The regional forest-fire services keep asking us for a camera drone they can send up from a forest road and leave on watch for a whole shift. I'd like us to build it: a fixed-wing aircraft of 4 m span, thrown off by a catapult on a trailer, with up to 4 kg of camera gear in the nose. The camera has to see straight ahead, straight down and out to both sides, and the aircraft's main supply has to be 25 V. I want 8 hours aloft at 25 m/s. Take-off weight stays under 35 kg so two people can lift it, and it packs into pieces under 2.2 m for their vans. There's no runway anywhere: it must come down in a clearing 100 m across with 15 m trees round it, sinking at no more than 8 m/s even at full take-off weight.

The launcher has to get it to 1.2 times stall speed at full weight in still air, without giving the cameras more than 15 g. It sits on the ordinary 750 kg box trailer we can buy anywhere, 2,300 by 1,110 mm with a 50 mm ball coupling. Keep the launcher itself under 5.5 m long and the whole outfit under 400 kg, because crews push it about by hand. Whoever fires it should stand at least 10 m clear of the wing tip.

We'd sell about 40 sets a year. I need the works cost under €45,000 a set, not counting the cameras. Remember we're a small printing, sheet and turning shop. We don't lay up laminates, and our anodising bath won't take anything four metres long.

---

## What the mission fixes

Eight hours in the air rules out batteries. At 32 kg and an assumed lift-to-drag ratio of 12, drag is 314/12 = 26 N. At 25 m/s and 60% propeller efficiency that is 1.1 kW, or 8.8 kWh a shift: 44 kg of cells at 200 Wh/kg. So it burns petrol, in a bought 28 cm³ two-stroke of 2 kW with its own generator. The generator and an 18-cell battery feed the 25 V bus.

The camera needs the nose, so the propeller goes to the tail. A tractor propeller would turn in the picture. The pusher has its price at the launcher, since the blades pass over the carriage last.

A normal landing fails on the trees. A glide of 1 in 12 over 15 m of trees uses 180 m, more than the clearing. The aircraft therefore comes down on a 14 m² parachute and an airbag. With a drag coefficient of 0.8 it sinks at √(2 × 314 / (1.225 × 14 × 0.8)) = 6.8 m/s.

## A wing that comes apart

With 4 m of span and 280 mm of chord the area is 1.12 m². At a lift coefficient of 1.32 the stall comes at 18.6 m/s, so the launcher owes 22.3 m/s. A tapered wing would save a little drag, but every rib and core would differ. With constant chord, foam cores are cut to length from a few profiles and the skins are 0.8 mm polycarbonate, rolled hot.

A carbon tube of 34 x 20 x 2 mm carries each panel and slides on a joiner of 29.8 x 15.8 mm. At 4 g the joiner sees 628 N × 1 m on 2,338 mm³, which is 269 MPa. The launch is as hard on it: a 2.5 kg panel at 11.3 g pulls back with 277 N at 1 m. On the 965 mm³ left at the bolt holes that makes 287 MPa. 6061 yields at about 240, so the joiner is milled from 7075.

## Fuselage without laminates

Glass or carbon shells would be the usual choice, but we lay up none. Printing a body 1.5 m long would mean many joints. Two halves formed from polycarbonate sheet need only simple plugs. They are bonded to laser-cut plywood frames, glass seam straps and two carbon strips. Petrol attacks polycarbonate, so both faces get two-pack polyurethane. One scratch would bare the skin, so self-adhesive aluminium foil covers the paint: inside round tank and pump, but not under glued joints, and outside round filler, vent and drains.

The hatches, cowl, fairings, turret shells and small brackets are sintered nylon, 34 shapes in all. Even at €5,000 a mould, moulding them would cost €170,000, over €4,000 a set in the first year. Printing serves the cost aim better.

The silencer may reach 220 °C, and the cowl passes 16 mm below it in nylon that melts near 180. So a trough of 1.5 mm aluminium sheet hangs between them from the engine plate, with 6 mm of air or more on either side.

The 11 litre tank lies from 643 to 1,259 mm behind the nose, round the balance point near 977. Its middle is some 30 mm ahead of that, so burning 8.2 kg moves the balance about 10 mm aft. It arches over the airbag. A closed frame parts it from the nose electronics; the fuel pump shares a vented bay with the units in the tail. Ordinary units could light petrol vapour there, so these and the pump are bought as ignition-protected types with sealed plugs. The airbag's blower, under the tank, isn't one yet and must be.

## Keeping the picture still

The turret rolls about the body axis by ±170° and pitches from 30° up to 90° down, which covers ahead, below and both sides. Geared servos would be cheaper, but 0.1° of backlash moves the view 1.7 m at 1 km. Frameless motors therefore drive both axes directly: 0.25 N m in roll, 0.1 N m in pitch. The ball is nearly balanced, so the pitch torque goes mainly into accelerating it.

The turret with its cameras weighs about 2.3 kg. Three steel rings, 0.9 kg together, sit behind it as trim. With a full 4 kg payload they move to the tail frame. The balance still goes about 10 mm forward.

## Control surfaces

A V-tail needs two surfaces and two servos, and stands clear of the launcher and the ground. A conventional tail would add a third surface. I size the servos for 35 m/s, where the dynamic pressure is 750 Pa, with a hinge coefficient of 0.5. An aileron of 800 x 62 mm then asks 1.15 N m of a servo rated at 1.5. A ruddervator of 487 x 61 mm asks 0.7 of 1.0. Arm and horn are both 26 mm, so the ratio is 1:1.

## Throwing 32 kg

An electric winch would have to give 3.5 kN at 21.5 m/s, or 75 kW. A bungee could stay under 15 g on a 5.5 m launcher, but someone must stretch it to over 5 kN beside a loaded aircraft, and no switch lets it off. Compressed air can be vented, and its pressure set to the weight.

The rail is also the cylinder. A piston in a 100 mm bore pulls the carriage by rope over a pulley at each end. From a 40 litre receiver at 10 bar I expect a mean of 4.7 bar, or 3.7 kN, over 2.6 m. After friction, slope and drag, 3.52 kN moves 39.5 kg to √(2 × 3,520 × 2.6 / 39.5) = 21.5 m/s at the exhaust ports. The emptying cylinder should add the rest, to 22.4.

The carriage and what moves with it then hold about 1.9 kJ, far too much for rubber buffers. The piston traps air and stops them within 0.9 m. If the carriage is held against 10 bar, the front pulley bears 2 × 7.85 = 15.7 kN, against 17.6 kN for its two bearings.

The forks hold the aircraft 295 mm above the rail axis, but the blade tips pass at 162. So the forks open forward, and their arms fold flat as the carriage brakes. That they are down before the blades arrive has yet to be worked out. Each front launch pin, 10 mm thick, bends with 1.85 kN × 4.3 mm / 98 mm³ = 81 MPa.

Rail tube and track are aluminium. In steel they would weigh some 120 kg in place of 42. Neither track nor liner fits our anodising bath, so the rollers run on bare 7075, screwed on for renewal, and the seal runs in a greased drawn bore.

For a launch the trailer is unhitched, and a strut with two stakes is meant to take the 4.4 kN recoil, then up to 5.9 kN forward as the carriage brakes. No sum shows that they hold in forest soil: their grip must be worked out and tried, with more stakes if they slip.

An empty shot at 10 bar would overload ropes and pulleys. So a light barrier on the track feeds the lock only when it sees a reflector, stuck under the keel of the aircraft. The dummy for test shots, not in the model yet, needs one too. The aircraft leaves the beam at once, and a shot takes about 0.6 s, so the barrier's relay is set to hold for 2 s.

## Wiring, assembly and service

Power and signal leads run along the body through holes in the frames. Wings and fins connect by plugs that mate as the panel slides on. A removable plug on the left side cuts off battery and generator. The recovery unit has its own cell and stops the engine before it opens the parachute.

Frames, floors and the engine tray are plugged together round the tank, bonded into the right half and closed with the left. The airbag goes in with the frames. Engine, silencer shield, cowl, propeller, fins and parachute follow. The turret goes on whole with six screws, and the wings last, with one bolt a side. The nose electronics sit under a top hatch, and each aileron servo comes out on its own hatch.

## Check against the brief

- Views and 25 V: met on paper. Payload 4 kg: not shown until stability is worked out for that balance, which is also to be weighed.
- Span 4 m: met. Take-off under 35 kg: 32 kg by estimate, with foam of 30 kg/m³; to be weighed.
- Eight hours: 8.2 kg of petrol at about 0.65 kg/h gives over 12 hours; to be tested.
- Pieces under 2.2 m: met, at 1.9 m.
- 1.2 times stall: missed. 22.4 / 18.6 = 1.20 leaves nothing to spare, and a more cautious estimate gives 1.17. It takes a larger receiver, and then shots with a dummy must settle it.
- 15 g: 11 to 12 g estimated; to be tested.
- Launcher under 5.5 m: met, at 4.8 m with pulleys and hose. The trailer's coupling stays clear ahead of it.
- Trailer: met as drawn, a bought box of 2,300 x 1,110 mm with a coupling for a 50 mm ball; some 335 kg in all, against 750.
- Outfit under 400 kg: 280 to 325 kg by estimate, and some 10 kg more with fuel and full payload; to be weighed.
- Clearing and 8 m/s: 6.8 m/s calculated; the opening height and wind that keep the drift inside 100 m must be worked out, then drift and airbag tested.
- Operator 10 m clear: met. A 15 m release lead, less 2 m of half span and under 2 m over the box side, leaves at least 11 m.
- €45,000: not costed; quotes and our own hours must be added up before release. Formed skins, printed covers, constant chord and the bought engine and trailer serve it.

Some weak spots remain. An empty shot at 10 bar overloads ropes and pulleys, so test shots need a dummy, with a reflector like the aircraft's. Polycarbonate and nylon sit close to a hot silencer, shield or not. A scratch through foil and paint still lets petrol reach the skin. Stability is missed as yet: the tail is small, with a volume coefficient near 0.28, no sum shows that this is enough, and it must prove itself in flight.

The model that follows still lacks these changes, and all hold up its release:

1. Before the first flight, stability must be worked out for every load, and the fins lengthened if it falls short.
2. Going from 1.17 to 1.20 takes 5% more energy, and the estimated weight and stall speed call for a reserve on top: a larger receiver, its size, weight, peak g and the carriage's braking to be worked out.
3. The airbag's blower must become an ignition-protected type.
4. The dummy for test shots must be designed, with its reflector.
5. Before the first shot, the folding time of the arms and the grip of the stakes must be worked out, and the grip tried; faster arms or more stakes follow if they fall short.

Two tests hold it up as well: a ground run to show that the plastics round the silencer stay cool, and a scratched, bent sample of the painted and foiled skin, which has to survive petrol.

design.py (build123d, millimetres) builds the pieces and their assembly, and ends with product, the parts list, where each made piece names the folder of its shop programs. Part 1 of 6:

FILE: design.py
"""Catapult-launched camera aircraft of 4 m span, on its pneumatic rail and trailer."""
import functools
import math
from collections import namedtuple
from contextlib import contextmanager

from build123d import *


# Stations of aircraft and rail: X aft from the nose, Y to the right wing, Z up from the propeller's axis.
NOSE_HEIGHT, ELEVATION = 1404, 7.5
LEFT, RIGHT = SIDES = (-1, 1)
BOND, PLAY = 0.1, 0.3  # glue line; clearance of printed and laser-cut pieces
PLY, RIB_PLY, TRAY_T, COVER_WALL, COVER_FLANGE = 6, 3, 3, 1.5, 2.5
PITCHES = {3: 0.5, 4: 0.7, 5: 0.8, 6: 1, 8: 1.25, 10: 1.5, 12: 1.75, 16: 2, 20: 2.5, 42: 2}
FLATS = {3: 5.5, 4: 7, 6: 10, 8: 13, 10: 16, 12: 18, 20: 30}
TAPPING_D, PILOT_D, INSERT_D, INSERT_L = 2.9, 2.3, 4, 4
CLEAR = {3: 3.4, 4: 4.5, 5: 5.5, 6: 6.6, 8: 9, 10: 11, 12: 12.5}
WASHERS, SUNK_HEAD = {5: (10, 5.3, 1), 10: (20, 10.5, 2)}, 17.92  # ISO 7089; ISO 10642 M8

BODY_FRONT, BODY_REAR, SKIN, SEAM = 262, 1766, 1.4, 0.16  # two-pack polyurethane, inside and out, keeps petrol off the skin, with aluminium foil over it round tank, pump, filler, vent and drains
BODY = [(BODY_FRONT, 85, -77, 93, 2), (375, 93, -81, 101, 2.15), (540, 102, -86, 107, 2.4), (690, 105, -88, 108, 2.5), (770, 105, -88, 110, 2.5),
        (865, 105, -88, 129, 2.5), (960, 105, -88, 139, 2.5), (1090, 105, -88, 135, 2.5), (1270, 103, -85, 114, 2.5), (1450, 95, -82, 96, 2.45),
        (1600, 86, -82, 86, 2.4), (BODY_REAR, 72, -78, 72, 2.3)]
HATCH_X, HATCH_Z, NOTCH_R = (298, 624), 62, 12
DOOR_X, DOOR_Z, SILL_T = (884, 1084), -76, 3
# Openings across the seam: front station and level, rear station and level, 1 on the spine or -1 on the keel.
HATCH_NOTCH, DOOR_NOTCH = (HATCH_X[0], HATCH_Z, HATCH_X[1], HATCH_Z, 1), (DOOR_X[0], DOOR_Z, DOOR_X[1], DOOR_Z, -1)
NOTCHES = [HATCH_NOTCH, DOOR_NOTCH, (1276, 96, 1502, 72, 1), (1528, 74, 1672, 68, 1), (1690, -65, 1800, -63, -1)]
VENT, ARMING = (540, 29, 90, 32), (607, -36, 34, 12)  # station, level, length, height
WINDOW_R = 4.5
BLISTER = [(478, 14, -132, -20, 2.5), (495, 30, -141, -10, 3.5), (540, 38, -141, -10, 4), (585, 30, -139, -10, 3.5), (602, 14, -130, -20, 2.5)]
LINK_AERIAL_X, WHIP_X, ROD_AERIAL_X, WHIP_L, ROD_AERIAL_L = 540, 370, 538, 180, 88
AERIAL_SEATS, AERIAL_STUD = [(WHIP_X, 102), (ROD_AERIAL_X, 108)], 14
HATCH_SCREW_X, HATCH_SCREW_Z, HATCH_BAR_W, HATCH_BAR_REACH = (314, 608), 70, 80, 24

# Frames, by the station of their front face
NOSE_FRAME_X, TANK_FRAME_X, BAY_FRAME_X, TAIL_FRAME_X, FIREWALL_X, FIREWALL_T = 284, 632, 1264, 1505, 1685, 3
LAUNCH_X, LAUNCH_Z, LAUNCH_FLAT, LAUNCH_SCREW_Y = (854, 1104), -70, 7, (-36, -20, 20, 36)
# Each bar lies behind its frame and pushes it. At 3700 N the front bar bends with 69 N m, under half its yield; the saddle spreads that thrust over the keel.
LAUNCH_FRAME_X, SUPPORT_FRAME_X = (x - LAUNCH_FLAT - PLY for x in LAUNCH_X)
LAUNCH_BAR_D, LAUNCH_PIN_D, LAUNCH_SHOULDER, LAUNCH_HALF = 18, 10, 88, 102
THRUST_X, THRUST_T, THRUST_TOP, THRUST_RIB_Y = LAUNCH_FRAME_X - 90, 3.5, -59, (43, 60)
STRAP_W, STRAP_T, STRAP_ROOM = 24, 0.8, 3  # glass strips bonded over the seam from inside, by their stations and 1 on the spine or -1 on the keel
SPINE_STRAP, FRONT_KEEL_STRAP, REAR_KEEL_STRAP = (HATCH_X[1] + 2, BAY_FRAME_X + 10, 1), (NOSE_FRAME_X + PLY + 1, THRUST_X - 1, -1), (DOOR_X[1] + 2, FIREWALL_X - 14, -1)
FIRE_RING_L, FIRE_RING_T = 12, 10
FIRE_WAYS = {"generator": (52, 0), "leads": (-53, 4), "fuel": (-57, -13)}
TAB_W, FLOOR_TAB_Y, TRAY_TAB_Y = 14, 46, 22  # floors and frames locate each other
LOOM_Z, LOOM_W, LOOM_H = 84, 88, 10  # the cable way over the tank
WALL_WAY, WALL_WAY_D, KEEL_WAY_Z, BILGE_WAY_Z, HOSE_WAY_Y = (68, 15), 24, -82, -68, 64
LEAD_Y, LATCH_LEAD_X, CROSSING_X, PITOT_WAY, BEND = -12, 1200, 1286, (935, 99), 3.2  # bends in diameters
# Seats on the skin: station, and share of the way from spine to keel.
RISER, COWL_SCREW, FAIRING_SCREWS, SKIN_GROMMET_D = (965, 0.072), (1749, 0.65), ((1216, 0.34), (1250, 0.34)), 10
BREATHER, FILLER, FUEL_GROMMET_D = (680, 0.26), (730, 0.26), 28  # the tank is filled and vented from outside, on the right
DRAIN_X, DRAIN_D = (TANK_FRAME_X + 20, BAY_FRAME_X - 8, FIREWALL_X - 24), 4  # in the keel under tank and pump
BAY_VENTS, BAY_VENT_D = ((1572, 0.6), (1608, 0.46)), 5  # they air the pump's bay, under the left fin
LONGERON_W, LONGERON_T = 16, 2
FLOOR_Z, FLOOR_W, FLOOR_T, BAY_FLOOR_Z = -35, 124, 4, -46

# Tank of 11 litres round the balance point, with a saddle over the airbag. It lies in foam, with room to vary and swell
TANK_GAP, TANK_END_GAP, PAD_T, PAD_SQUEEZE, TANK_PAD, TANK_PAD_Z = 3, 5, 6, 0.8, (110, 44), 30
TANK_X, TANK_W, TANK_Z, TANK_R, TANK_WALL = (TANK_FRAME_X + PLY + TANK_END_GAP, BAY_FRAME_X - TANK_END_GAP), 180, (-53, 78), 40, 3
SADDLE_X, SADDLE_Z = (862, 902, 1056, 1090), -9
BUNG_D, BUNG_SWELL, BUNG_FLAT, BUNG_SINK, BUNG_Z, NIPPLE, COUPLING_D = 20, 2.6, 38, 3, -22, 14, 12

# Avionics
TRAY_X, TRAY_W, DAMPER_D, DAMPER_H, DAMPER_STUD = (305, 615), 148, 15, 15, 10
TRAY_Z = FLOOR_Z + FLOOR_T + DAMPER_H
DAMPERS = [(x, y) for x in (315, 605) for y in (-50, 50)]
BOARD_X, BOARD_L, BOARD_W, BOARD_T, STANDOFF_H = 456, 100, 142, 1.6, 12
BOARD_HOLES = [(x * (BOARD_L / 2 - 5), y * (BOARD_W / 2 - 5)) for x in SIDES for y in (-1, 0, 1)]
OUTLETS, OUTLET_X, OUTLET_PITCH = ["radio", "autopilot", "left wing", "left fin", "recovery", "engine", "right fin", "right wing", "turret", "video"], 34, 12
PLUGS = {"arming": (-36, -36), "battery": (-36, -20), "generator": (-36, 12), **{name: (OUTLET_X, OUTLET_PITCH * (k - 4.5)) for k, name in enumerate(OUTLETS)}}
Unit = namedtuple("Unit", "x y length width height")  # a cased unit with an ear at each side
EAR, EAR_T, SOCKET_H = 8, 2, 6
BATTERY, AUTOPILOT, RADIO = Unit(362, 0, 72, 114, 58), Unit(532, -37, 40, 56, 24), Unit(576, -37, 40, 56, 20)
ENCODER, TURRET_DRIVER = Unit(576, 37, 40, 56, 18), Unit(532, 37, 40, 56, 16)
PUMP, RECOVERY_UNIT, ENGINE_UNIT, REGULATOR = Unit(1533, 0, 36, 76, 26), Unit(1570, 0, 36, 76, 18), Unit(1619, 0, 38, 76, 20), Unit(1661, 0, 38, 76, 22)
NOSE_UNITS = {"Battery": BATTERY, "Autopilot": AUTOPILOT, "Data radio": RADIO, "Video encoder": ENCODER, "Turret driver": TURRET_DRIVER}
TAIL_UNITS = {"Fuel pump": PUMP, "Recovery unit": RECOVERY_UNIT, "Engine controller": ENGINE_UNIT, "Generator regulator": REGULATOR}
TAIL_TRAY_W, GNSS_X, GNSS_Z = 104, 1165, 165

# Turret, about the crossing of its axes
TURRET_X, TURRET_Z, BALL_R, BALL_WALL, BALL_HALF, BALL_ROOM, BALL_SPLIT = 73, 8, 73, 2.5, 42, 36, 24
YOKE_R, YOKE_STRAIGHT, YOKE_END, YOKE_END_R, YOKE_BASE, HOOD_X, ARM_IN, ARM_OUT = 74, 60, 101, 50, 8, 27, 43.5, 50
BENCH_X, BENCH_T = -45, 3
BENCH_SCREWS = [(y * 22, z * 37) for y in SIDES for z in SIDES]
FACE_SCREWS = [(y * 32, z * 48) for y in SIDES for z in SIDES]
CHEEK_SCREWS = [(-42, 0), (50, 38), (50, -38)]
Sensor = namedtuple("Sensor", "y z width height window seat")
DAY, THERMAL, LASER = SENSORS = Sensor(-20, 0, 30, 40, 26, 61), Sensor(16, 0, 38, 52, 34, 61), Sensor(0, 35, 24, 16, 14, 55)
SENSOR_SCREW_Y = 7
PITCH_BEARING, ROLL_BEARING, PULLEY_BEARING = (17, 26, 5), (30, 42, 7), (17, 40, 17.5)  # 6803, 6806 and 3203
Motor = namedtuple("Motor", "outer gap bore stack winding")
PITCH_MOTOR, ROLL_MOTOR = Motor(40, 26, 17, 8, 3.5), Motor(50, 35, 26, 8, 4)
PITCH_BEARING_Y, PITCH_MOTOR_Y, TRUNNION_PCD, PITCH_HOUSING_PCD = 47, 57.5, 28, 52
# Turned pieces: (diameter, from, to) along the axis, outside and inside.
TRUNNION = [(13.8, 38, BALL_HALF), (36, BALL_HALF, 44), (19.5, 44, PITCH_BEARING_Y), (17.01, PITCH_BEARING_Y, 53), (16.96, 53, 66)], [(9, 38, 66)]
PITCH_HOUSING = [(44, 47, ARM_OUT), (60, ARM_OUT, 52), (44, 52, 65.5)], [(25.99, 47, 52), (23.5, 52, 53.2), (38, 53.2, PITCH_MOTOR_Y), (40.05, PITCH_MOTOR_Y, 65.5)]
ROLL_BEARING_Z, ROLL_CLIP_Z, ROLL_MOTOR_Z, ROLL_ENCODER_Z, ROLL_END = (9, 31), 38, 50, 65, 78
ROLL_SHAFT = [(23.8, -4, 0), (56, 0, 6), (33, 6, 9), (30.01, 9, ROLL_MOTOR_Z), (25.96, ROLL_MOTOR_Z, 70)], [(16, -4, 70)]
ROLL_HOUSING = [(66, 7, ROLL_END)], [(39, 7, 9), (41.99, 9, 43), (48, 43, ROLL_MOTOR_Z), (50.05, ROLL_MOTOR_Z, ROLL_END)]
ROLL_SPACER, SHAFT_SPACER = (([(outer, 16, 31)], [(inner, 16, 31)]) for outer, inner in ((41.9, 38.5), (33.5, 30.1)))
SHAFT_GROOVE, HOUSING_GROOVE, CLIP_W, CLIP_T = (29, ROLL_CLIP_Z, 39.6), (43.2, ROLL_CLIP_Z, 39.6), 2.3, 1.5  # snap rings SW 30 and SB 42, which have no lugs
SLIP_L, SLIP_REACH = 22, 18
ROLL_LEADS, ARM_WAY_X = [(21, -7), (21, 7)], 76  # ways for the leads of motors and encoders
YOKE_PCD, ROLL_PCD, SLIP_PCD, FLANGE_PCD, FLANGE_D, FLANGE_T = 44, 58, 35, 138, 150, 3
# The 4 kg of payload include the turret. With this one, of 2.3 kg, the trim rings sit on its flange; with a full one they move to the tail frame.
TRIM_RING, TRIM_RINGS, TRIM_PCD, TAIL_TRIM_Z = (122, 70, 5), 3, 100, 20
NOSE_RING = [(162, 250, BODY_FRONT), (167, BODY_FRONT, 278)], [(150.2, 250, 255), (126, 255, 264), (161, 264, 278)]
COLLAR, COLLAR_WALL, COLLAR_SCREW_X, COLLAR_SEAT_R = [(52, 175), (76, 215), (85, BODY_FRONT - 0.2)], 2.5, 258, 83.5

# Wing (NACA 4415) and V-tail (NACA 0013), in section: x aft from the leading edge, y up, z along the span.
Servo = namedtuple("Servo", "length width ears pitch rows down axis")
WING_SERVO, MINI_SERVO = Servo(40.4, 20, 54.5, 49.5, (-5, 5), 26.7, 10.1), Servo(35.5, 15, 50, 44, (0,), 20, 8)
SERVO_EAR, SERVO_UP, SPLINE_D, ARM_TOP, ARM_T, ARM = 2.5, 10, 5.9, 17, 3, 26
Panel = namedtuple("Panel", "chord thick camber spar hinge tube servo servo_x horn root start end plug dowel dowel_d")
WING = Panel(280, 0.15, 0.04, 84, 218, 16, WING_SERVO, 118, -1, 120, 1100, 1900, 112, 190, 8)
FIN = Panel(190, 0.13, 0, 47, 129, 12, MINI_SERVO, 74, 1, 106, 113.5, 600, 24, 105, 5)
FOIL_SKIN, EDGE_HALF, HINGE_GAP, END_GAP, PIVOT_D, PIVOT_L = 0.8, 0.86, 4.5, 1.5, 4, 16
SPAN, SPAR_X, SPAR_Z, DIHEDRAL, INCIDENCE = 4000, 990, 105, 1, 2.5
SPAR_W, SPAR_H, SPAR_WALL = 20, 34, 2
JOINER_W, JOINER_H, JOINER_HALF, JOINER_BOLT_Y, WING_BOLT_Y = 15.8, 29.8, 360, 45, 330
TIP_RIB, FIN_RIBS, SERVO_BAY_END, WEB_T = WING.end + END_GAP - RIB_PLY, (182, FIN.end + END_GAP - RIB_PLY), 1168, 2
WEB_X = {WING: WING.hinge - 14, FIN: FIN.hinge - 12}  # a web closes the section ahead of each control surface
LEAD_WAY = (148, 9.5, 88, 13)  # through the inner rear core: along the chord, above it, length, height
# Foam cores carry the skins all over and tie them to the spar: from and to along the chord, and along the span
Core = namedtuple("Core", "panel front rear start end")
INNER_BAY = (WING.root + PLY, WING.start - END_GAP - PLY)
CORES = {"Inner nose core": Core(WING, 0, WING.spar, *INNER_BAY), "Inner rear core": Core(WING, WING.spar, WING.chord - 15, *INNER_BAY),
         "Outer nose core": Core(WING, 0, WING.spar, WING.start - END_GAP, TIP_RIB), "Outer rear core": Core(WING, WING.spar, WEB_X[WING], SERVO_BAY_END, TIP_RIB),
         "Fin nose core": Core(FIN, 0, FIN.spar, FIN_RIBS[0] + RIB_PLY, FIN_RIBS[1]), "Fin rear core": Core(FIN, FIN.spar, WEB_X[FIN], FIN_RIBS[0] + RIB_PLY, FIN_RIBS[1]),
         **{name: Core(panel, panel.hinge + 3, panel.chord - 10, panel.start + ARM_T + RIB_PLY, panel.end - RIB_PLY)
            for name, panel in (("Aileron core", WING), ("Ruddervator core", FIN))}}
WEB_SPANS = {WING: (WING.start - END_GAP, WING.end + END_GAP), FIN: (FIN.start + ARM_TOP, FIN.end + END_GAP)}
RIB_HOLES, SERVO_WAY_X, ARM_SLOT, RIB_BOND = [(45, 20), (WING.plug, 18), (150, 20)], 184, (32, 11), 0.15
# The aileron servo comes out on its hatch; along the chord, and outward from the aileron's root
SERVO_HATCH, SERVO_HATCH_T, SERVO_FRAME_T, SERVO_HATCH_SCREWS = (135, 28, 74, 62), 2, 8.5, ((106, 53), (150, 53), (166, 16))
TIP_SPIGOT, CUFF_SCREW_X, CUFF_SEAT = 30, (11, 114), 4
TIP = [(0, 1, 0.15, 0), (40, 1.01, 0.18, -5), (76, 1.02, 0.21, -11), (93, 0.99, 0.17, -13), (98.5, 0.92, 0.09, -14)]  # span, scale, thickness, droop
FIN_X, FIN_Z, FIN_RISE, FIN_CUFF, FIN_TIP, FIN_SPAR_D = 1538, -5, 40, 120, 612, 12
FIN_SOCKET, FIN_SCREW_S, CARRIER_BEAM_Z, DECK_POST_X, DECK_POST_Z = (22, 78), 52, (22, 40), (1552, 1620), 150
PLUG_D, PLUG_FLAT, GROMMET_D, BALL_D, LINK_L = 10, 4.4, 12, 7, 17

# Yellow cover: a fixed fairing, the parachute's lid and the deck between the fins
FAIRING_HUMP = [(1098, 20, -120, 240, 2), (1125, 42, -118, 238, 2), (1175, 59, -113, 233, 2), (1272, 68, -104, 224, 2)]
LID_HUMP = [(1239, 70, -146, 266, 2), (1380, 71, -127, 247, 2), (1509, 67, -112, 222, 2), (1620, 57, -90, 176, 2.1), (1716, 48, -70, 141, 2.4), (1768, 46, -66, 135, 2.6)]
LID_HINGE = (1527, 218)
FAIRING_EDGE = [(1100, 124), (1202, 103), (1205, 56, 6), (1261, 52, 6), (1267, 90), (1235, 185), (1235, 280), (1124, 280)]
LID_EDGE = [(1236, 290), (1236, 185), (1268, 90), (1365, 83, 200), (1464, 62), (LID_HINGE[0] - 0.5, LID_HINGE[1]), (1520, 290)]
DECK_EDGE = [(1534, 290), (LID_HINGE[0] + 0.5, LID_HINGE[1]), (1465, 61.5), (1498, 44, 60), (1524, 12, 6), (1536, 14, 4), (1536, 54), (BODY_REAR - 0.5, 54), (BODY_REAR - 0.5, 290)]
KNUCKLE_D, KNUCKLE_HALF, HINGE_HALF, HINGE_PIN_D, HEEL = 10, 6, 14, 3, 12
CHUTE_LATCH, BAG_LATCH, DOOR_HINGE = (1229, 163), (893, -63), (1064, -88)
SPRING_AT, SPRING_D, SPRING_WIRE, SPRING_FITTED, SPRING_FREE, SPRING_COILS = (1260, 24), 14, 1, 22, 42, 7
LIP_T, BAG_X, BAG_W, BAG_EAR_Z = 5, (936, 1050), 84, -24
BAY_X, BAY_ROOF = (LAUNCH_X[0] + LAUNCH_BAR_D / 2 + 2, 906, 1052, SUPPORT_FRAME_X), SADDLE_Z - 4
LIP_Z = CHUTE_LATCH[1] - ARM_TOP - 0.2 - LIP_T
CHUTE_X, CHUTE_W, CHUTE_TOP, LANYARD_EYE = (1301, 1485), 106, 196, (1420, 230)

# Engine bay
TAIL_CONE = [(BODY_REAR + PLAY, 72, -78, 72, 2.3), (1800, 67, -74, 67, 2.25), (1830, 60, -68, 58, 2.2)]
ENGINE_HUMP = [(BODY_REAR + PLAY, 45, -20, 134, 2.8), (1811, 44, -20, 132, 2.8), (1835, 41, -10, 122, 2.8), (1846, 37, 3, 113, 2.8)]
SILENCER_BULGE = [(1596, 16, -83, -45, 2.2), (1630, 42, -101, -20, 2.5), (1695, 52, -106, -10, 2.7),
                  (1790, 50, -96, -10, 2.7), (1812, 45, -87, -12, 2.6), (1828, 36, -72, -16, 2.4)]
AIR_INLET, SILENCER_Z, TAIL_PIPE_Z = (-84, 46, 22), -56, -44  # the inlet for the silencer's air: level, width, height
SHIELD_HALF, SHIELD_T, SHIELD_L, SHIELD_RISE, SHIELD_EAR = 28, 1.5, 78, 16, 44  # it leaves 6 mm of air round the silencer
# The scoop on the right feeds the cylinder, 45 g/s at 22 m/s; baffles hold that air to the fins as far as the outlet, where the propeller draws it
SCOOP, SCOOP_Y = [(BODY_REAR + PLAY, 52, 44, 116, 3.5), (1785, 48, 46, 114, 3.4), (1805, 32, 50, 110, 3.2), (1822, 10, 58, 100, 3)], 28
BAFFLE_R, BAFFLE_Z, BAFFLE_GAP = 35, 52, 44
OUTLET_RING = [(1830, 58, -66, 48, 2.2), (1848, 54, -64, 42, 2.2)]
RIVET_NUT_D, RIVET_NUT_L, RIVET_NUT_HEAD = 5, 6, 0.5
COWL_EAR = 2.5
MOUNT_SQUARE, MOUNT_D, MOUNT_H, ENGINE_PLATE_T, CASE_SQUARE = 74, 20, 20, 5, 20
ENGINE_X = FIREWALL_X + FIREWALL_T + MOUNT_H + ENGINE_PLATE_T
CYLINDER_X, SPARK_LEAD_Z, THROTTLE_AT, FILTER_AT, FILTER_X, FILTER_D = 1800, 107, (-31, 14), (-59, 22), (1750, 1841), 36
FILTER_NOTCH = FILTER_D + 14  # the filter moves with the engine on its soft mounts
HUB_X, HUB_T, PROP_PCD, PROP_PILOT, PROP_R, PROP_PITCH, PROP_TURN, LENGTH = 1855, 14, 24, 10, 203, 305, 28, 1900
BLADE = [(14, 22, 12), (45, 24, 7), (90, 34, 5), (140, 30, 3.5), (185, 20, 2.2), (PROP_R, 9, 1.4)]  # radius, chord, thickness
SPINNER_D, SPINNER_TIP_D, SPINNER_R, SPINNER_SKIRT, SPINNER_SEAT, SPINNER_BORE, SPINNER_WELL = 46, 14, 40, 6, 4, 8, 8
SPINNER_L = LENGTH - HUB_X - HUB_T

# Launcher, about the rail's axis. The tube is a cable cylinder
RAIL_Z, RAIL_X, RAIL_D, RAIL_WALL, STROKE = -365, (-3320, 1182), 120, 5, 4000
TRACK_W, TRACK_T, TRACK_VEE, TRACK_FOOT_Y = 150, 10, 25, (11, 30)  # it sits on the tube in a vee, and comes off for renewal
TRACK_X, TRACK_TOP, TRACK_SCREW_X = (RAIL_X[0] + 1, RAIL_X[1] - 1), RAIL_D / 2 + TRACK_T, range(RAIL_X[0] + 205, RAIL_X[1], 200)
BORE, LINER_WALL, LINER_LEAD = 100, 2.5, 1.2  # the piston runs in a liner, drawn to H11, that only the caps hold, clear of welds and screws
# Track and liner are too long to anodise: the rollers run on bare 7075, the seal in a greased drawn bore
SEAL_ROOT, SEAL_W, SEAL_SPIGOT, CAP_T, CAP_REACH, GLAND_D = BORE - 8.6, 6, 20, 20, (24, 66), 12
INLET_CAP, CUSHION_CAP = (([(BORE - 0.4, -reach - SEAL_SPIGOT, -reach), (109, -reach, 0), (126, 0, CAP_T)], [(GLAND_D, -reach - SEAL_SPIGOT, CAP_T)]) for reach in CAP_REACH)
INLET_GROOVE, CUSHION_GROOVE = ((SEAL_ROOT, -reach - 8 - SEAL_W, -reach - 8) for reach in CAP_REACH)
LINER_X, CAP_SCREW_Z, CAP_SCREW_ANGLES = (RAIL_X[0] + CAP_REACH[0] + PLAY, RAIL_X[1] - CAP_REACH[1]), -12, (0, 180, 225, 315)
ROPE_GLAND = [(16, -3, 0), (GLAND_D + 0.08, 0, 20)], [(6.2, -3, 20)]
# From 10 bar in the receiver, 32 kg reach 21.5 m/s in the 2.6 m to the exhaust ports, with 4.4 kN and 11.3 g at most, and leave at 22.4
# as the cylinder empties. The piston then stops the carriage within 0.9 m on the air that it traps: 7.6 bar, 5.9 kN in the rear rope.
PORT_D, ORIFICE_D, PORT_DROP, INNER_DROP, HOSE_D, HOSE_END_L = 30, 19, 33, 26, 40, 20
EXHAUST_D, EXHAUST_X, EXHAUST_ANGLES = 25, range(-350, -220, 32), (-72, -36, 0, 36)  # through liner and tube, on the right
BLEED_X, BLEED_REACH = 1128, 20
# Three vents a side air the gap round the liner; the tube is too long for the mill, so each slot is a row of holes
RAIL_VENT_X, RAIL_VENT_ANGLES, RAIL_VENT_D = range(-105, -60, 14), (-24, 0, 24, 156, 180, 204), 11
PISTON, PISTON_GROOVE, PISTON_X = ([(BORE - 0.8, 0, 60)], [(16, 0, 60)]), (SEAL_ROOT, 27, 32.8), -3002
PISTON_CORE, CLAMP_WASHER = ([(15.9, 0, 60)], []), (32, 8.4, 4)  # the ropes pull on a steel core, and washers clamp the piston on it
ROPE_D, ROPE_R, PULLEY_D, PULLEY_OUT, PULLEY_HOLE_PCD, PULLEY_HOLE_D, PULLEY_SPACER = 6, 41, 104, 76, 58, 11, 2
PULLEY_W = 2 * PULLEY_BEARING[2] + PULLEY_SPACER
CHEEK_T, CHEEK_GAP, TERMINAL_L, TERMINAL_STUD = 8, PULLEY_W / 2 + PULLEY_SPACER, 26, 16
AXLE_L = 2 * (CHEEK_GAP + CHEEK_T)
PULLEY_AXLE = [(PULLEY_BEARING[0] - 0.02, PLAY - AXLE_L, 0), (24, 0, 4)], []
# Both ropes are drawn to 3 kN, so that neither goes slack. A pulley, good for 17.6 kN, bears 11.9 in a shot and 15.7 with the carriage held against 10 bar.
TENSIONER_STUD, TAKE_UP = 70, 24
CRADLE_Y, CRADLE_T, FORK_TOP, LIFT_ANGLE, LIFT_OFF = 80, 8, 10.5, 30, 900
ROLLER_X, ROLLER_D, ROLLER_W, STUD_D, STUD_L = (871, 1089), 32, 14, 12, 25
ROLLER_Z, ROLLER_OFF, ECCENTRIC = (TRACK_TOP + ROLLER_D / 2, RAIL_D / 2 - ROLLER_D / 2 - 0.1), 6, 0.8  # the lower studs are turned to set the play
GUIDE_PAD, GUIDE_PADS = ([(14, -4.2, 0), (8.08, 0, 7.5)], []), [(ROLLER_X[0] + 16, TRACK_TOP - TRACK_T / 2), (ROLLER_X[1] - 16, TRACK_TOP - TRACK_T / 2)]
CROSS_BAR_X, CROSS_BAR_W, CROSS_BAR_H, CROSS_BAR_Z = (912, 1050), 30, 30, 88
CROSS_BAR_TOP, CROSS_SCREW_Z = CROSS_BAR_Z + CROSS_BAR_H / 2, (CROSS_BAR_Z - 7, CROSS_BAR_Z + 7)
BUFFER_D, BUFFER_L, BUFFER_STUD, BUFFER_Y, STOP_W, STOP_SCREW_Y = 30, 30, 20, 25, 110, 45
STOP_X = (CROSS_BAR_X[0] - STROKE - CROSS_BAR_W - BUFFER_L, CROSS_BAR_X[1] + CROSS_BAR_W + BUFFER_L)
LOCK_X, LOCK_Y, LOCK_Z, LOCK_BOLT_D, LOCK_EARS, LOCK_STROKE = 1152, -40, TRACK_TOP + 14, 8, 20, 10
LOCK_REACH, LOCK_BEVEL, LOCK_FLAT = 5, 6, 5  # the returning carriage pushes the bevelled bolt aside; a flat keeps the bevel forward
BARRIER_W, BARRIER_H, BARRIER_FOOT, REFLECTOR = 50, 50, 2, 30  # beside the lock, it looks up at a reflector under the keel
SAFETY_Y, SAFETY_D, SAFETY_THREAD, SAFETY_L, SAFETY_OUT = -47, 12, 20, 42, 12  # it bolts the carriage to the track against 10 bar

FORK_Z, PIVOTS, TIE, ROD_D, ROD_END_D, BRACE_W, REAR_ARM_W = LAUNCH_Z - RAIL_Z, ((860, 112), (LAUNCH_X[1], 112)), (870, 258), 14, 10, 14, 20
ARM_Y, BRACE_Y = CRADLE_Y + CRADLE_T + PLAY, CRADLE_Y - CRADLE_T - PLAY  # inner faces
PIVOT_BUSH = [(14, 0, CRADLE_T + 2 * PLAY), (22, CRADLE_T + 2 * PLAY, 12)], [(8.5, 0, 12)]
BRACE_BUSH = [(18, 0, CRADLE_T), (22, CRADLE_T, 2 * CRADLE_T + PLAY)], [(ROD_D + 0.2, 0, 2 * CRADLE_T + PLAY)]
BRACE_FOOT, FOOT_TRAVEL = (CROSS_BAR_X[1] + 8.2, 122), 120
DETENT_D, DETENT_L, DETENT_BALL, DETENT_STROKE, DETENT_Y, DETENT_Z = 16, 33, 10, 3.5, 25, BRACE_FOOT[1] - 8.8  # together 135 N at the forks
# The front arms land on two hard rubber rings; the track runs on past the front stop to bear them
FOLD_RING_D, FOLD_RING_W, ARM_BUFFER_D, ARM_BUFFER_L, ARM_BUFFER_STUD, FRONT_FOLD, REAR_FOLD = 55, 20, 20, 15, 18, 99.5, 85
# A sprung catch on each arm slides on the cradle side and drops into a hole 5 degrees before the arm is down, so that it can't bounce back
CATCH_R, CATCH_ANGLES, CATCH_BOSS, CATCH_D, CATCH_THREAD, CATCH_STROKE, CATCH_HOLE = 35, (-8, 42), 22, 6, 12, 5, 12
CATCHES, CATCH_SEATS = ([tuple(Vector(pivot) + Vector(CATCH_R, 0).rotate(Axis.Z, angle + fold))[:2] for pivot, angle, fold in zip(PIVOTS, CATCH_ANGLES, folds)]
                        for folds in ((0, 0), (FRONT_FOLD, REAR_FOLD)))
ARM_BUFFERS = [tuple(Vector(PIVOTS[1]) + Vector(way * (width + ARM_BUFFER_D) / 2, reach).rotate(Axis.Z, angle))[:2]
               for way, width, reach, angle in ((1, CATCH_BOSS, CATCH_R, CATCH_ANGLES[1] - 90), (-1, REAR_ARM_W, 120, REAR_FOLD))]

# Posts under the rail
LUG_X, LUG_DROP, LUG_T, LUG_PIN_D = (617, -1480), 110, 20, 20
POST_W, POST_D, POST_WALL, POST_BACK, STEEL_T, EAR_RISE, FOOT, FOOT_BOLTS = 80, 60, 3, 80, 10, 40, 150, 116
BEAM_W, BEAM_H, BEAM_WALL = 160, 50, 8  # a channel under the trailer's floor joins both posts; the recoil bends it with 1.3 kN m, half its yield

# Trailer, on the ground. Its coupling lies ahead of the rail. For a launch it is unhitched, and a staked strut takes the recoil of 4.4 kN
BOX_X, BOX_W, BOX_Z, BOX_FLOOR, BOX_RAIL_Z, CORNER_W = (-1720, 580), 1110, (365, 770), 430, 648, 70
PANEL_BOLT, LASHING_X = (-1240, 456), 260
AXLE_X, WHEEL_Y, TYRE_D, TYRE_W, RIM_D = -590, 650, 540, 155, 346
MUDGUARD, MUDGUARD_W = [(-993, 337), (-813, 652), (-363, 652), (-206, 332)], 190
HITCH_X, JOCKEY_X, JOCKEY_D, DECK_T = -3800, -3300, 200, 12
BEAM_X, BEAM_TOP = (BOX_X[0] + 30, BOX_X[1] - 35), BOX_FLOOR - DECK_T
STRUT_W, STRUT_L, STRUT_END, STRUT_PIN_D, STRUT_EAR, ANCHOR, ANCHOR_T = 30, 1000, 24, 12, 40, (190, 250), 5
STRUT_TOP = (-1480, BEAM_TOP - BEAM_WALL - 2 * STRUT_EAR)
STRUT_SLOPE = math.degrees(math.asin((STRUT_TOP[1] - ANCHOR_T - STRUT_EAR) / STRUT_L))
STRUT_FOOT = tuple(Vector(STRUT_TOP) - Vector(STRUT_L, 0).rotate(Axis.Z, STRUT_SLOPE))[:2]
STAKE_D, STAKE_L, STAKES = 25, 600, [(30 - ANCHOR[0] / 2, side * (ANCHOR[1] / 2 - 30)) for side in SIDES]
PROP_X, PROP_W, PROP_WALL, PROP_L, PROP_LEAN = 160, 60, 2, 645, 4
CLAMP_Z, CLAMP_D, CLAMP_HALF, CLAMP_LEG, BOX_WALL = (452, 580), 8, 37, 72, 30
RECEIVER_X, RECEIVER_D, RECEIVER_Z, GAUGE_X, VALVE_X, PORT_Z = (-1240, -380), 260, 580, -1143, -540, 720
VALVE_RISE, VALVE_PIPE, RELEASE_AT = 42, 380, (540, -660)
# The release lead is 15 m long and lies coiled in the box; run out, it puts the operator over 10 m beyond the wing tip
HANK, HANK_TURNS = [(-280, -210), (300, -210), (300, -450), (-280, -450)], 8
COMPRESSOR_X, COMPRESSOR_W, COMPRESSOR_TOP, COMPRESSOR_KNOB_Y = (-1520, -1310), 360, 830, range(-150, 0, 45)
GROUND_CELL = Unit(-1400, -340, 260, 170, 200)
AIR_SET_BOLTS = [(x, y) for x in (-1280, -420) for y in (-160, 160)] + [(GROUND_CELL.x + end * (GROUND_CELL.length / 2 + 24), GROUND_CELL.y) for end in SIDES]

CUT, KEEP = Mode.SUBTRACT, Mode.INTERSECT
Drilled = namedtuple("Drilled", "at along d depth thread sink", defaults=[0, 0])  # thread: its length, in a tapped hole; sink: across its countersink


def ring(pcd, count, start=0):
    """Points on a pitch circle."""
    return [polar(pcd / 2, start + 360 * k / count) for k in range(count)]


def square(size):
    return [(x * size / 2, y * size / 2) for x in SIDES for y in SIDES]


def through(points, top, depth, d, tapped=False):
    """Holes down through a plate or flange."""
    return [Drilled((x, y, top), (0, 0, -1), d, depth, depth * tapped) for x, y in points]


def radial(angles, radius, z, d, depth, thread=0):
    return [Drilled((*polar(radius, a), z), (*polar(-1, a), 0), d, depth, thread) for a in angles]


def ears(unit):
    return [(unit.x, unit.y + side * (unit.width + EAR) / 2) for side in SIDES]


def servo_screws(servo):
    """The ear holes about the output; the case's longer end points to +x."""
    return [(servo.length / 2 - servo.axis + end * servo.pitch / 2, y) for end in SIDES for y in servo.rows]


def mean_line(panel, x):
    u = x / panel.chord
    return panel.chord * panel.camber * ((0.8 * u - u * u) / 0.16 if u < 0.4 else (0.2 + 0.8 * u - u * u) / 0.36)


def servo_ears(panel):
    return [(panel.servo_x + x, mean_line(panel, panel.servo_x) + y) for x, y in servo_screws(panel.servo)]


def horn_holes(panel):
    return through([(panel.hinge, mean_line(panel, panel.hinge) + panel.horn * ARM)], ARM_T, ARM_T, 3, True)


def skin_windows(side):
    """Routed through the side of a fuselage half: station, level, length, height."""
    both = [(SPAR_X, SPAR_Z + 1, 22, 37), (SPAR_X + WING.plug - WING.spar, SPAR_Z, 14, 14), *[(x, LAUNCH_Z, LAUNCH_BAR_D + 2, LAUNCH_BAR_D + 2) for x in LAUNCH_X]]
    return both + ([VENT, ARMING, (FILTER_X[0] + 17, FILTER_AT[1], 40, FILTER_NOTCH)] if side == LEFT else [(*PITOT_WAY, 14, 14)])


def skin_holes(side):
    """Drilled in a fuselage half: fin spar, leads, grommets and rivet nuts."""
    y, z = polar(1, FIN_RISE)
    fin = [Drilled((FIN_X + x, side * y * 104, FIN_Z + z * 104), (0, -side * y, -z), d, 26) for x, d in ((FIN.spar, 13), (FIN.plug, 8))]
    seats = [(skin_seat(spot, side), RIVET_NUT_D) for spot in (COWL_SCREW, *FAIRING_SCREWS)]
    seats += [(skin_seat(spot, side), d) for spot, d in ((RISER, SKIN_GROMMET_D), (BREATHER, FUEL_GROMMET_D), (FILLER, FUEL_GROMMET_D)) if side == RIGHT]
    seats += [(skin_seat(spot, side), BAY_VENT_D) for spot in BAY_VENTS if side == LEFT]
    return [*fin, *SEAM_HOLES * (side == LEFT), *(Drilled(tuple(seat.offset(1).origin), tuple(-seat.z_dir), d, max(5, d / 2)) for seat, d in seats)]


SEAM_HOLES = [Drilled((LINK_AERIAL_X, LEAD_Y, -92), (0, 0, 1), 8, 14), *through([(GNSS_X, LEAD_Y), (LATCH_LEAD_X, LEAD_Y)], 132, 18, 8),
              *(Drilled((x, -DRAIN_D - 1, -92), (0, 0, 1), DRAIN_D, 18) for x in DRAIN_X)]
TRAY_HOLES = through([p for unit in NOSE_UNITS.values() for p in ears(unit)] + [(BOARD_X + x, y) for x, y in BOARD_HOLES], TRAY_T, TRAY_T, 3, True)
TAIL_TRAY_HOLES = through([p for unit in TAIL_UNITS.values() for p in ears(unit)], TRAY_T, TRAY_T, 3, True)
ENGINE_PLATE_HOLES = through([(THROTTLE_AT[0], THROTTLE_AT[1] - x) for x, _ in servo_screws(MINI_SERVO)], ENGINE_PLATE_T, ENGINE_PLATE_T, 3, True)
FIN_SERVO_RIB_HOLES = through(servo_ears(FIN) + [(x, 0) for x in CUFF_SCREW_X], TRAY_T, TRAY_T, 3, True)
HINGE_RIB_HOLES = through([(WING.hinge, mean_line(WING, WING.hinge))], PLY, PLY, PIVOT_D + BOND)
TURRET_FLANGE_HOLES = through(ring(SLIP_PCD, 3, 60), FLANGE_T, FLANGE_T, 3, True)
TRUNNION_HOLES = through(ring(TRUNNION_PCD, 3), 44, 2, 3.2)
TRUNNION_PILOTS = [(-hole.at[0], hole.at[1]) for hole in TRUNNION_HOLES]  # in the ball, whose x runs forward
PITCH_HOUSING_HOLES = through(ring(PITCH_HOUSING_PCD, 3), 52, 2, 3.2)
ROLL_SHAFT_HOLES = through(ring(YOKE_PCD, 4, 45), 6, 6, 4, True)
ROLL_HOUSING_HOLES = [Drilled((x, y, ROLL_END), (0, 0, -1), 4, 12, 9) for x, y in ring(ROLL_PCD, 4, 45)]
NOSE_RING_HOLES = through(ring(FLANGE_PCD, 6), 264, 9, 4, True) + radial(range(45, 360, 90), 81, COLLAR_SCREW_X, 3, 9, 7)
LAUNCH_BAR_HOLES = [Drilled((LAUNCH_FLAT, 0, y), (-1, 0, 0), 5, *[LAUNCH_FLAT + LAUNCH_BAR_D / 2] * 2) for y in LAUNCH_SCREW_Y]
CAP_HOLES = radial(CAP_SCREW_ANGLES, INLET_CAP[0][1][0] / 2, CAP_SCREW_Z, 8, 18, 14)
PORT_WAY = Vector(0, PORT_DROP - INNER_DROP, -CAP_T - CAP_REACH[0] - SEAL_SPIGOT).normalized()
INLET_CAP_HOLES = [*CAP_HOLES, Drilled(tuple(Vector(0, -PORT_DROP, CAP_T) - PORT_WAY * 2), tuple(PORT_WAY), PORT_D, 80)]
CUSHION_CAP_HOLES = [*CAP_HOLES, *through([(0, -INNER_DROP + 4)], CAP_T, CAP_T + CAP_REACH[1] + SEAL_SPIGOT, ORIFICE_D),
                     *radial([270], CUSHION_CAP[0][1][0] / 2, BLEED_X - RAIL_X[1], 10, 30, 18)]
PISTON_HOLES = [Drilled((0, 0, z), (0, 0, way), 8, 20, 16) for z, way in ((0, 1), (60, -1))]
AXLE_HOLES = [Drilled((0, 0, PLAY - AXLE_L), (0, 0, 1), 8, 20, 16)]
CHEEK_HOLES = through([(0, 0)], CHEEK_T, CHEEK_T, PULLEY_BEARING[0])
PULLEY_HOLES = through(ring(PULLEY_HOLE_PCD, 6, 30), PULLEY_W / 2, PULLEY_W, PULLEY_HOLE_D)
RAIL_HOLES = [*(Drilled((x, *polar(RAIL_D / 2, a)), (0, *polar(-1, a)), CLEAR[8], 7) for x in (RAIL_X[0] - CAP_SCREW_Z, RAIL_X[1] + CAP_SCREW_Z) for a in CAP_SCREW_ANGLES),
              *(Drilled((x, *polar(RAIL_D / 2, a)), (0, *polar(-1, a)), EXHAUST_D, 9) for x in EXHAUST_X for a in EXHAUST_ANGLES),
              *(Drilled((x, *polar(RAIL_D / 2, a)), (0, *polar(-1, a)), RAIL_VENT_D, 9) for x in RAIL_VENT_X for a in RAIL_VENT_ANGLES),
              Drilled((BLEED_X, 0, -RAIL_D / 2), (0, 0, 1), CLEAR[10], 9), *through([(x, 0) for x in TRACK_SCREW_X], RAIL_D / 2, 7, 8, True)]
LINER_HOLES = [*(Drilled((x, *polar(BORE / 2 + LINER_WALL, a)), (0, *polar(-1, a)), EXHAUST_D, 12) for x in EXHAUST_X for a in EXHAUST_ANGLES),
               *(Drilled((x, 0, 0), (-end, 0, 0), BORE - 2, 3, sink=BORE + 2 * LINER_LEAD) for x, end in zip(LINER_X, SIDES))]
TRACK_HOLES = [*(Drilled((x, 0, TRACK_TOP), (0, 0, -1), CLEAR[8], TRACK_T, sink=SUNK_HEAD) for x in TRACK_SCREW_X),
               *through([(x, side * STOP_SCREW_Y) for x in STOP_X for side in SIDES], TRACK_TOP, TRACK_T, 8, True),
               *through([(LOCK_X + end * LOCK_EARS, side * LOCK_Y) for side in SIDES for end in SIDES], TRACK_TOP, TRACK_T, 4, True),
               *through([(CROSS_BAR_X[0], SAFETY_Y)], TRACK_TOP, TRACK_T, SAFETY_D + 1)]
CROSS_BAR_HOLES = [*(Drilled((0, side * CRADLE_Y, z), (0, -side, 0), 6, 18, 14) for side in SIDES for z in CROSS_SCREW_Z),
                   Drilled((CROSS_BAR_W / 2, 0, 2 * ROPE_R), (-1, 0, 0), CLEAR[8], CROSS_BAR_W)]
FRONT_BAR_HOLES = CROSS_BAR_HOLES + through([(0, SAFETY_Y)], CROSS_BAR_TOP, CROSS_BAR_H, SAFETY_THREAD, True)
REAR_BAR_HOLES = CROSS_BAR_HOLES + through([(0, side * DETENT_Y) for side in SIDES], CROSS_BAR_TOP, CROSS_BAR_H, DETENT_D, True)
STOP_HOLES = [*through([(0, side * STOP_SCREW_Y) for side in SIDES], TRACK_TOP + CROSS_BAR_H, CROSS_BAR_H, CLEAR[8]),
              Drilled((CROSS_BAR_W / 2, 0, 2 * ROPE_R), (-1, 0, 0), 14, CROSS_BAR_W),
              *(Drilled((CROSS_BAR_W / 2, side * BUFFER_Y, CROSS_BAR_Z), (-1, 0, 0), 8, CROSS_BAR_W, CROSS_BAR_W) for side in SIDES)]
GAUGE_PORT, VALVE_PORT = RECEIVER_PORTS = [*through([(GAUGE_X, 0)], PORT_Z, 14, 12, True), *through([(VALVE_X, 0)], PORT_Z, 20, 42, True)]
ROLLERS = [(x, z) for x in ROLLER_X for z in ROLLER_Z]
CRADLE_HOLES = through(GUIDE_PADS, CRADLE_T, CRADLE_T, 8) + through(ROLLERS, CRADLE_T, CRADLE_T, STUD_D) + through(PIVOTS, CRADLE_T, CRADLE_T, 8, True)
FRONT_ARM_HOLES, REAR_ARM_HOLES = (through([spot], CRADLE_T, CRADLE_T, CATCH_THREAD, True) for spot in CATCHES)
STRUT_HOLES = through([(0, 0), (STRUT_L, 0)], STRUT_W / 2, STRUT_W, CLEAR[STRUT_PIN_D])
TIE_ROD_HOLES = [Drilled((0, 0, side * ARM_Y), (0, 0, -side), 8, 19, 15) for side in SIDES]


# ---------------------------------------------------------------- features that many pieces share

def outline(corners, plane=Plane.XY):
    """A sketch through corners (u, v) or (u, v, radius)."""
    with BuildSketch(plane) as sketch:
        Polygon(*[c[:2] for c in corners], align=None)
        for corner in corners:
            if len(corner) > 2:
                fillet(sketch.vertices().sort_by_distance((*corner[:2], 0))[0], corner[2])
    return sketch.sketch

def block(xs, ys, zs, mode=Mode.ADD):
    with Locations(tuple(sum(pair) / 2 for pair in (xs, ys, zs))):
        Box(*(abs(b - a) for a, b in (xs, ys, zs)), mode=mode)


def both(half):
    return (-half, half)


def rod(start, end, d, mode=Mode.ADD):
    """A round boss or hole from one point to another."""
    run = Vector(end) - Vector(start)
    add(Solid.make_cylinder(d / 2, run.length, Plane(start, z_dir=run)), mode=mode)


def drill(holes):
    for hole in holes:
        at, along = Vector(hole.at), Vector(hole.along)
        if hole.thread:
            rod(at, at + along * hole.thread, hole.d, CUT)
        if hole.depth > hole.thread:
            rod(at, at + along * hole.depth, hole.d - (PITCHES[hole.d] if hole.thread else 0), CUT)
        if hole.sink:
            add(Solid.make_cone(hole.sink / 2, hole.d / 2, (hole.sink - hole.d) / 2, Plane(at, z_dir=along)), mode=CUT)


def contour(steps, inside=False, lead=0.3):
    """(radius, z) along turned steps, with a lead-in chamfer on each exposed corner."""
    way, points = -1 if inside else 1, []
    for k, (d, start, end) in enumerate(steps):
        before, after = (min(max(way * (d - steps[j][0]) / 2, 0), lead) if 0 <= j < len(steps) else lead for j in (k - 1, k + 1))
        points += [(d / 2 - way * before, start), (d / 2, start + lead * bool(before)), (d / 2, end - lead * bool(after)), (d / 2 - way * after, end)]
    return list(dict.fromkeys((round(r, 3), round(z, 3)) for r, z in points))


def turn(outside, inside=()):
    """Revolves outer and inner steps about Z."""
    bore = contour(inside, True) if inside else [(0, outside[0][1]), (0, outside[-1][2])]
    revolve(outline(contour(outside) + bore[::-1], Plane.XZ), Axis.Z)


def sleeve(outer, inner, start, end, mode=Mode.ADD):
    revolve(outline([(inner / 2, start), (outer / 2, start), (outer / 2, end), (inner / 2, end)], Plane.XZ), Axis.Z, mode=mode)


def circles(points, d, mode=CUT):
    with Locations(*points):
        Circle(d / 2, mode=mode)


def window(x, y, length, height, radius, mode=CUT):
    with Locations((x, y)):
        RectangleRounded(length, height, radius, mode=mode)


def row_at(rows, x):
    """The row at a station, on curves through the rows that never overshoot them."""
    rates = [[(v - u) / (b[0] - a[0]) for u, v in zip(a, b)] for a, b in zip(rows, rows[1:])]
    slopes = [rates[0], *([2 * p * q / (p + q) if p * q > 0 else 0 for p, q in zip(a, b)] for a, b in zip(rates, rates[1:])), rates[-1]]
    k = sum(row[0] < x for row in rows[1:-1])
    h = rows[k + 1][0] - rows[k][0]
    t = (x - rows[k][0]) / h
    return [(1 + 2 * t) * (1 - t) ** 2 * a + t * (1 - t) ** 2 * h * p + t * t * (3 - 2 * t) * b + t * t * (t - 1) * h * q
            for a, b, p, q in zip(rows[k], rows[k + 1], slopes[k], slopes[k + 1])]


def flank(row, inset, side, draft=0.0):
    """One side of a section, from spine to keel; full sections lean away from the seam by the draft."""
    x, half, bottom, top, full = row
    half, high, lean, points = half - inset, (top - bottom) / 2 - inset, draft * (full - 2), []
    for k in range(17):
        v, u = polar(1, 180 * k / 16)
        reach = (abs(u) ** full + abs(v) ** full) ** (-1 / full)
        points.append(Vector(x, side * half * u * reach, (top + bottom) / 2 + high * v * reach * (1 - lean * u * reach)))
    ends = [Vector(0, way * side * half, -lean * high) * (math.pi / 16) for way in (1, -1)]
    return Edge.make_spline(points, ends, parameters=list(range(17)), scale=False)


def stations(rows, count, front=0.0, rear=0.0):
    first, last = rows[0][0] + front, rows[-1][0] - rear
    return [row_at(rows, first + (last - first) * k / count) for k in range(count + 1)]


def hull(rows, inset=0.0, front=0.0, rear=0.0):
    """A smooth body through rows; front and rear shorten it, for the room inside a closed end."""
    return Solid.make_loft([Wire([flank(row, inset, side) for side in SIDES]) for row in stations(rows, 10, front, rear)])


def body_flanks(inset, side):
    return [flank(row, inset, side, draft=0.1) for row in stations(BODY, 24)]


@functools.cache
def fuselage(inset=0.0):
    return Solid.make_loft([Wire(pair) for pair in zip(body_flanks(inset, LEFT), body_flanks(inset, RIGHT))])


def skin_seat(spot, side):
    """The skin's tangent plane at a seat."""
    x, share = spot
    here, ahead = (flank(row_at(BODY, at), 0, side, draft=0.1) for at in (x, x - 1))
    aft = here @ share - ahead @ share
    return Plane(here @ share, aft, aft.cross(here % share) * side)


def across(corners):
    """All that lies behind an outline of the side view."""
    with BuildPart() as prism:
        extrude(outline(corners, Plane.XZ), 150, both=True)
    return prism.part


def notch(x0, z0, x1, z1, way, less=0.0):
    return [(x0 + less, way * 160), (x0 + less, z0 + way * less, NOTCH_R - less), (x1 - less, z1 + way * less, NOTCH_R - less), (x1 - less, way * 160)]


def mirrored(piece, plane=Plane.XZ):
    with BuildPart() as other:
        add(piece)
        mirror(about=plane, mode=Mode.REPLACE)
    return other.part


# ---------------------------------------------------------------- fuselage

def fuselage_half(side):
    walls = [Wire([a, Edge.make_line(a @ 1, b @ 1), b, Edge.make_line(b @ 0, a @ 0)]) for a, b in zip(body_flanks(0, side), body_flanks(SKIN, side))]
    with BuildPart() as half:
        add(Solid.make_loft(walls))
        block((0, LENGTH), both(SEAM / 2), both(160), CUT)
        add([across(notch(*opening)) for opening in NOTCHES], mode=CUT)
        with BuildSketch(Plane.XZ):
            for opening in skin_windows(side):
                window(*opening, WINDOW_R, Mode.ADD)
        extrude(amount=150, both=True, mode=CUT)
        drill(skin_holes(side))
    return half.part


def make_left_fuselage_half():
    return fuselage_half(LEFT)


def make_right_fuselage_half():
    return fuselage_half(RIGHT)


def longeron(side):
    """A flat strip, bent to the widest line of the skin."""
    with BuildPart() as strip:
        block((NOSE_FRAME_X, FIREWALL_X + FIREWALL_T), (0, side * 150), both(LONGERON_W / 2))
        add(fuselage(SKIN + BOND), mode=KEEP)
        add(fuselage(SKIN + BOND + LONGERON_T), mode=CUT)
    return strip.part


def seam_strap(front, rear, way):
    with BuildPart() as strip:
        block((front, rear), both(STRAP_W / 2), (way * 40, way * 160))
        add(fuselage(SKIN + BOND), mode=KEEP)
        add(fuselage(SKIN + BOND + STRAP_T), mode=CUT)
        drill(SEAM_HOLES)
    return strip.part


def frame_blank(x, thickness=PLY):
    """The room inside skins and longerons at the narrower face of a frame, seen from behind."""
    planes = [Plane.YZ.offset(at) for at in (x, x + thickness)]
    cuts = [plane.to_local_coords(fuselage(SKIN + BOND).intersect(Face.make_rect(400, 400, plane)).faces()[0]) for plane in planes]
    with BuildSketch() as blank:
        add(min(cuts, key=lambda face: face.area))
        with GridLocations(blank.sketch.bounding_box().size.X, 1, 2, 1):
            Rectangle(2 * (LONGERON_T + 2.5), LONGERON_W + 2 * PLAY, mode=CUT)
        size = blank.sketch.bounding_box()
        for front, rear, way in (SPINE_STRAP, FRONT_KEEL_STRAP, REAR_KEEL_STRAP):
            if front < x < rear:
                with Locations((0, size.max.Y if way > 0 else size.min.Y)):
                    Rectangle(size.size.X, 2 * STRAP_ROOM, mode=CUT)
    return blank.sketch


def tab_slots(y, level, thickness):
    with Locations(*[(side * y, level + thickness / 2) for side in SIDES]):
        Rectangle(TAB_W + PLAY, thickness + 4 * BOND, mode=CUT)


def tabbed_floor(front, rear, width, y, reach):
    """It reaches from frame to frame, with two tabs in each."""
    window((front + rear) / 2, 0, rear - front, width, 2, Mode.ADD)
    for side in SIDES:
        window((front + rear) / 2, side * y, rear - front + 2 * reach, TAB_W, 1, Mode.ADD)


def tank_way():
    """Opens a frame for the tank and for the cables that lie on it."""
    window(0, sum(TANK_Z) / 2, TANK_W + 2 * TANK_GAP, TANK_Z[1] - TANK_Z[0] + 2 * TANK_GAP, TANK_R + TANK_GAP)
    window(0, LOOM_Z - LOOM_H / 2, LOOM_W, 2 * LOOM_H, 3)


def make_nose_frame():
    with BuildPart() as frame:
        with BuildSketch():
            add(frame_blank(NOSE_FRAME_X))
            window(0, 17, 116, 76, 25)
            circles([(0, -54)], 24)
            tab_slots(FLOOR_TAB_Y, FLOOR_Z, FLOOR_T)
        extrude(amount=PLY)
    return frame.part


def make_tank_frame():
    """The wall between petrol and electronics; its cable way, above the tank, is closed with sealant."""
    with BuildPart() as frame:
        with BuildSketch():
            add(frame_blank(TANK_FRAME_X))
            window(0, LOOM_Z, LOOM_W, LOOM_H, 3)
            tab_slots(FLOOR_TAB_Y, FLOOR_Z, FLOOR_T)
        extrude(amount=PLY)
    return frame.part


def launch_frame(x):
    with BuildPart() as frame:
        with BuildSketch():
            add(frame_blank(x))
            tank_way()
            window(0, KEEL_WAY_Z - 5, 14, 18, 3)
            circles([(y, LAUNCH_Z) for y in LAUNCH_SCREW_Y], CLEAR[5])
        extrude(amount=PLY)
    return frame.part


def make_launch_frame():
    return launch_frame(LAUNCH_FRAME_X)


def make_support_frame():
    return launch_frame(SUPPORT_FRAME_X)


def make_main_frame():
    """One of the two arches that hold the wing joiner between them."""
    with BuildPart() as frame:
        with BuildSketch():
            add(frame_blank(SPAR_X + JOINER_W / 2))
            tank_way()
            window(0, -64, 240, 100, 3)
            circles([(side * JOINER_BOLT_Y, SPAR_Z) for side in SIDES], CLEAR[6])
        extrude(amount=PLY)
    return frame.part


def make_bay_frame():
    with BuildPart() as frame:
        with BuildSketch():
            add(frame_blank(BAY_FRAME_X))
            window(0, LOOM_Z, LOOM_W, LOOM_H, 3)
            circles([(0, BUNG_Z)], 30)
            circles([(0, BILGE_WAY_Z)], 12)
            tab_slots(FLOOR_TAB_Y, BAY_FLOOR_Z, FLOOR_T)
        extrude(amount=PLY)
    return frame.part


def make_tail_frame():
    with BuildPart() as frame:
        with BuildSketch():
            add(frame_blank(TAIL_FRAME_X))
            circles([(side * WALL_WAY[0], WALL_WAY[1]) for side in SIDES], WALL_WAY_D)
            circles([(HOSE_WAY_Y, BUNG_Z), (0, BILGE_WAY_Z)], 12)
            circles([(y, TAIL_TRIM_Z + z) for y, z in ring(TRIM_PCD, 3, 90)], CLEAR[4])  # the trim rings' second seat
            for y in (FLOOR_TAB_Y, TRAY_TAB_Y):
                tab_slots(y, BAY_FLOOR_Z, FLOOR_T)
        extrude(amount=PLY)
    return frame.part


def make_firewall():
    with BuildPart() as wall:
        with BuildSketch():
            add(frame_blank(FIREWALL_X, FIREWALL_T))
            circles(square(MOUNT_SQUARE), CLEAR[6])
            circles(FIRE_WAYS.values(), GROMMET_D)
            tab_slots(TRAY_TAB_Y, BAY_FLOOR_Z, TRAY_T)
        extrude(amount=FIREWALL_T)
    return wall.part


def make_firewall_ring():
    """It is bonded in the skin, and the engine's thrust presses the firewall on it."""
    with BuildPart() as angle:
        block((FIREWALL_X - FIRE_RING_L, FIREWALL_X), both(110), both(110))
        add(fuselage(SKIN + BOND + FIRE_RING_T), mode=CUT)
        add(fuselage(SKIN + BOND), mode=KEEP)
        half = row_at(BODY, FIREWALL_X)[1] - SKIN - LONGERON_T - 1.5
        for side in SIDES:
            block((0, LENGTH), (side * half, side * 110), both(LONGERON_W / 2 + 1), CUT)
    return angle.part


def make_thrust_saddle():
    """A doubler on the keel with two ribs, which the launch frame bears on."""
    with BuildPart() as saddle:
        block((THRUST_X, LAUNCH_FRAME_X), both(110), (-110, THRUST_TOP))
        add(fuselage(SKIN + BOND + THRUST_T), mode=CUT)
        wedge = [(THRUST_X, -90), (LAUNCH_FRAME_X, -90), (LAUNCH_FRAME_X, THRUST_TOP), (LAUNCH_FRAME_X - 10, THRUST_TOP), (THRUST_X, -80)]
        for side in SIDES:
            extrude(outline(wedge, Plane.XZ.offset(side * sum(THRUST_RIB_Y) / 2)), (THRUST_RIB_Y[1] - THRUST_RIB_Y[0]) / 2, both=True)
        add(fuselage(SKIN + BOND), mode=KEEP)
    return saddle.part


def make_avionics_floor():
    front = NOSE_FRAME_X + PLY
    with BuildPart() as floor:
        with BuildSketch():
            tabbed_floor(front, TANK_FRAME_X, FLOOR_W, FLOOR_TAB_Y, PLY)
            for x in (390, 530):
                window(x, 0, 120, 76, 20)
            circles(DAMPERS, CLEAR[4])
        extrude(amount=FLOOR_T)
    return floor.part


def make_parachute_floor():
    front = BAY_FRAME_X + PLY
    with BuildPart() as floor:
        with BuildSketch():
            tabbed_floor(front, TAIL_FRAME_X, FLOOR_W, FLOOR_TAB_Y, PLY)
            circles([(x, 0) for x in (1345, 1435)], 56)
        extrude(amount=FLOOR_T)
    return floor.part


def make_avionics_tray():
    with BuildPart() as tray:
        with BuildSketch():
            window(sum(TRAY_X) / 2, 0, TRAY_X[1] - TRAY_X[0], TRAY_W, 12, Mode.ADD)
            window(BOARD_X, 0, BOARD_L - 26, BOARD_W - 20, 10)
            window(BATTERY.x, 0, BATTERY.length - 24, BATTERY.width - 24, 10)
            circles(DAMPERS, CLEAR[4])
        extrude(amount=TRAY_T)
        drill(TRAY_HOLES)
    return tray.part


def make_engine_tray():
    front = TAIL_FRAME_X + PLY
    with BuildPart() as tray:
        with BuildSketch():
            tabbed_floor(front, FIREWALL_X, TAIL_TRAY_W, TRAY_TAB_Y, FIREWALL_T)
            for unit in TAIL_UNITS.values():
                window(unit.x, 0, 24, 60, 8)
        extrude(amount=TRAY_T)
        drill(TAIL_TRAY_HOLES)
    return tray.part
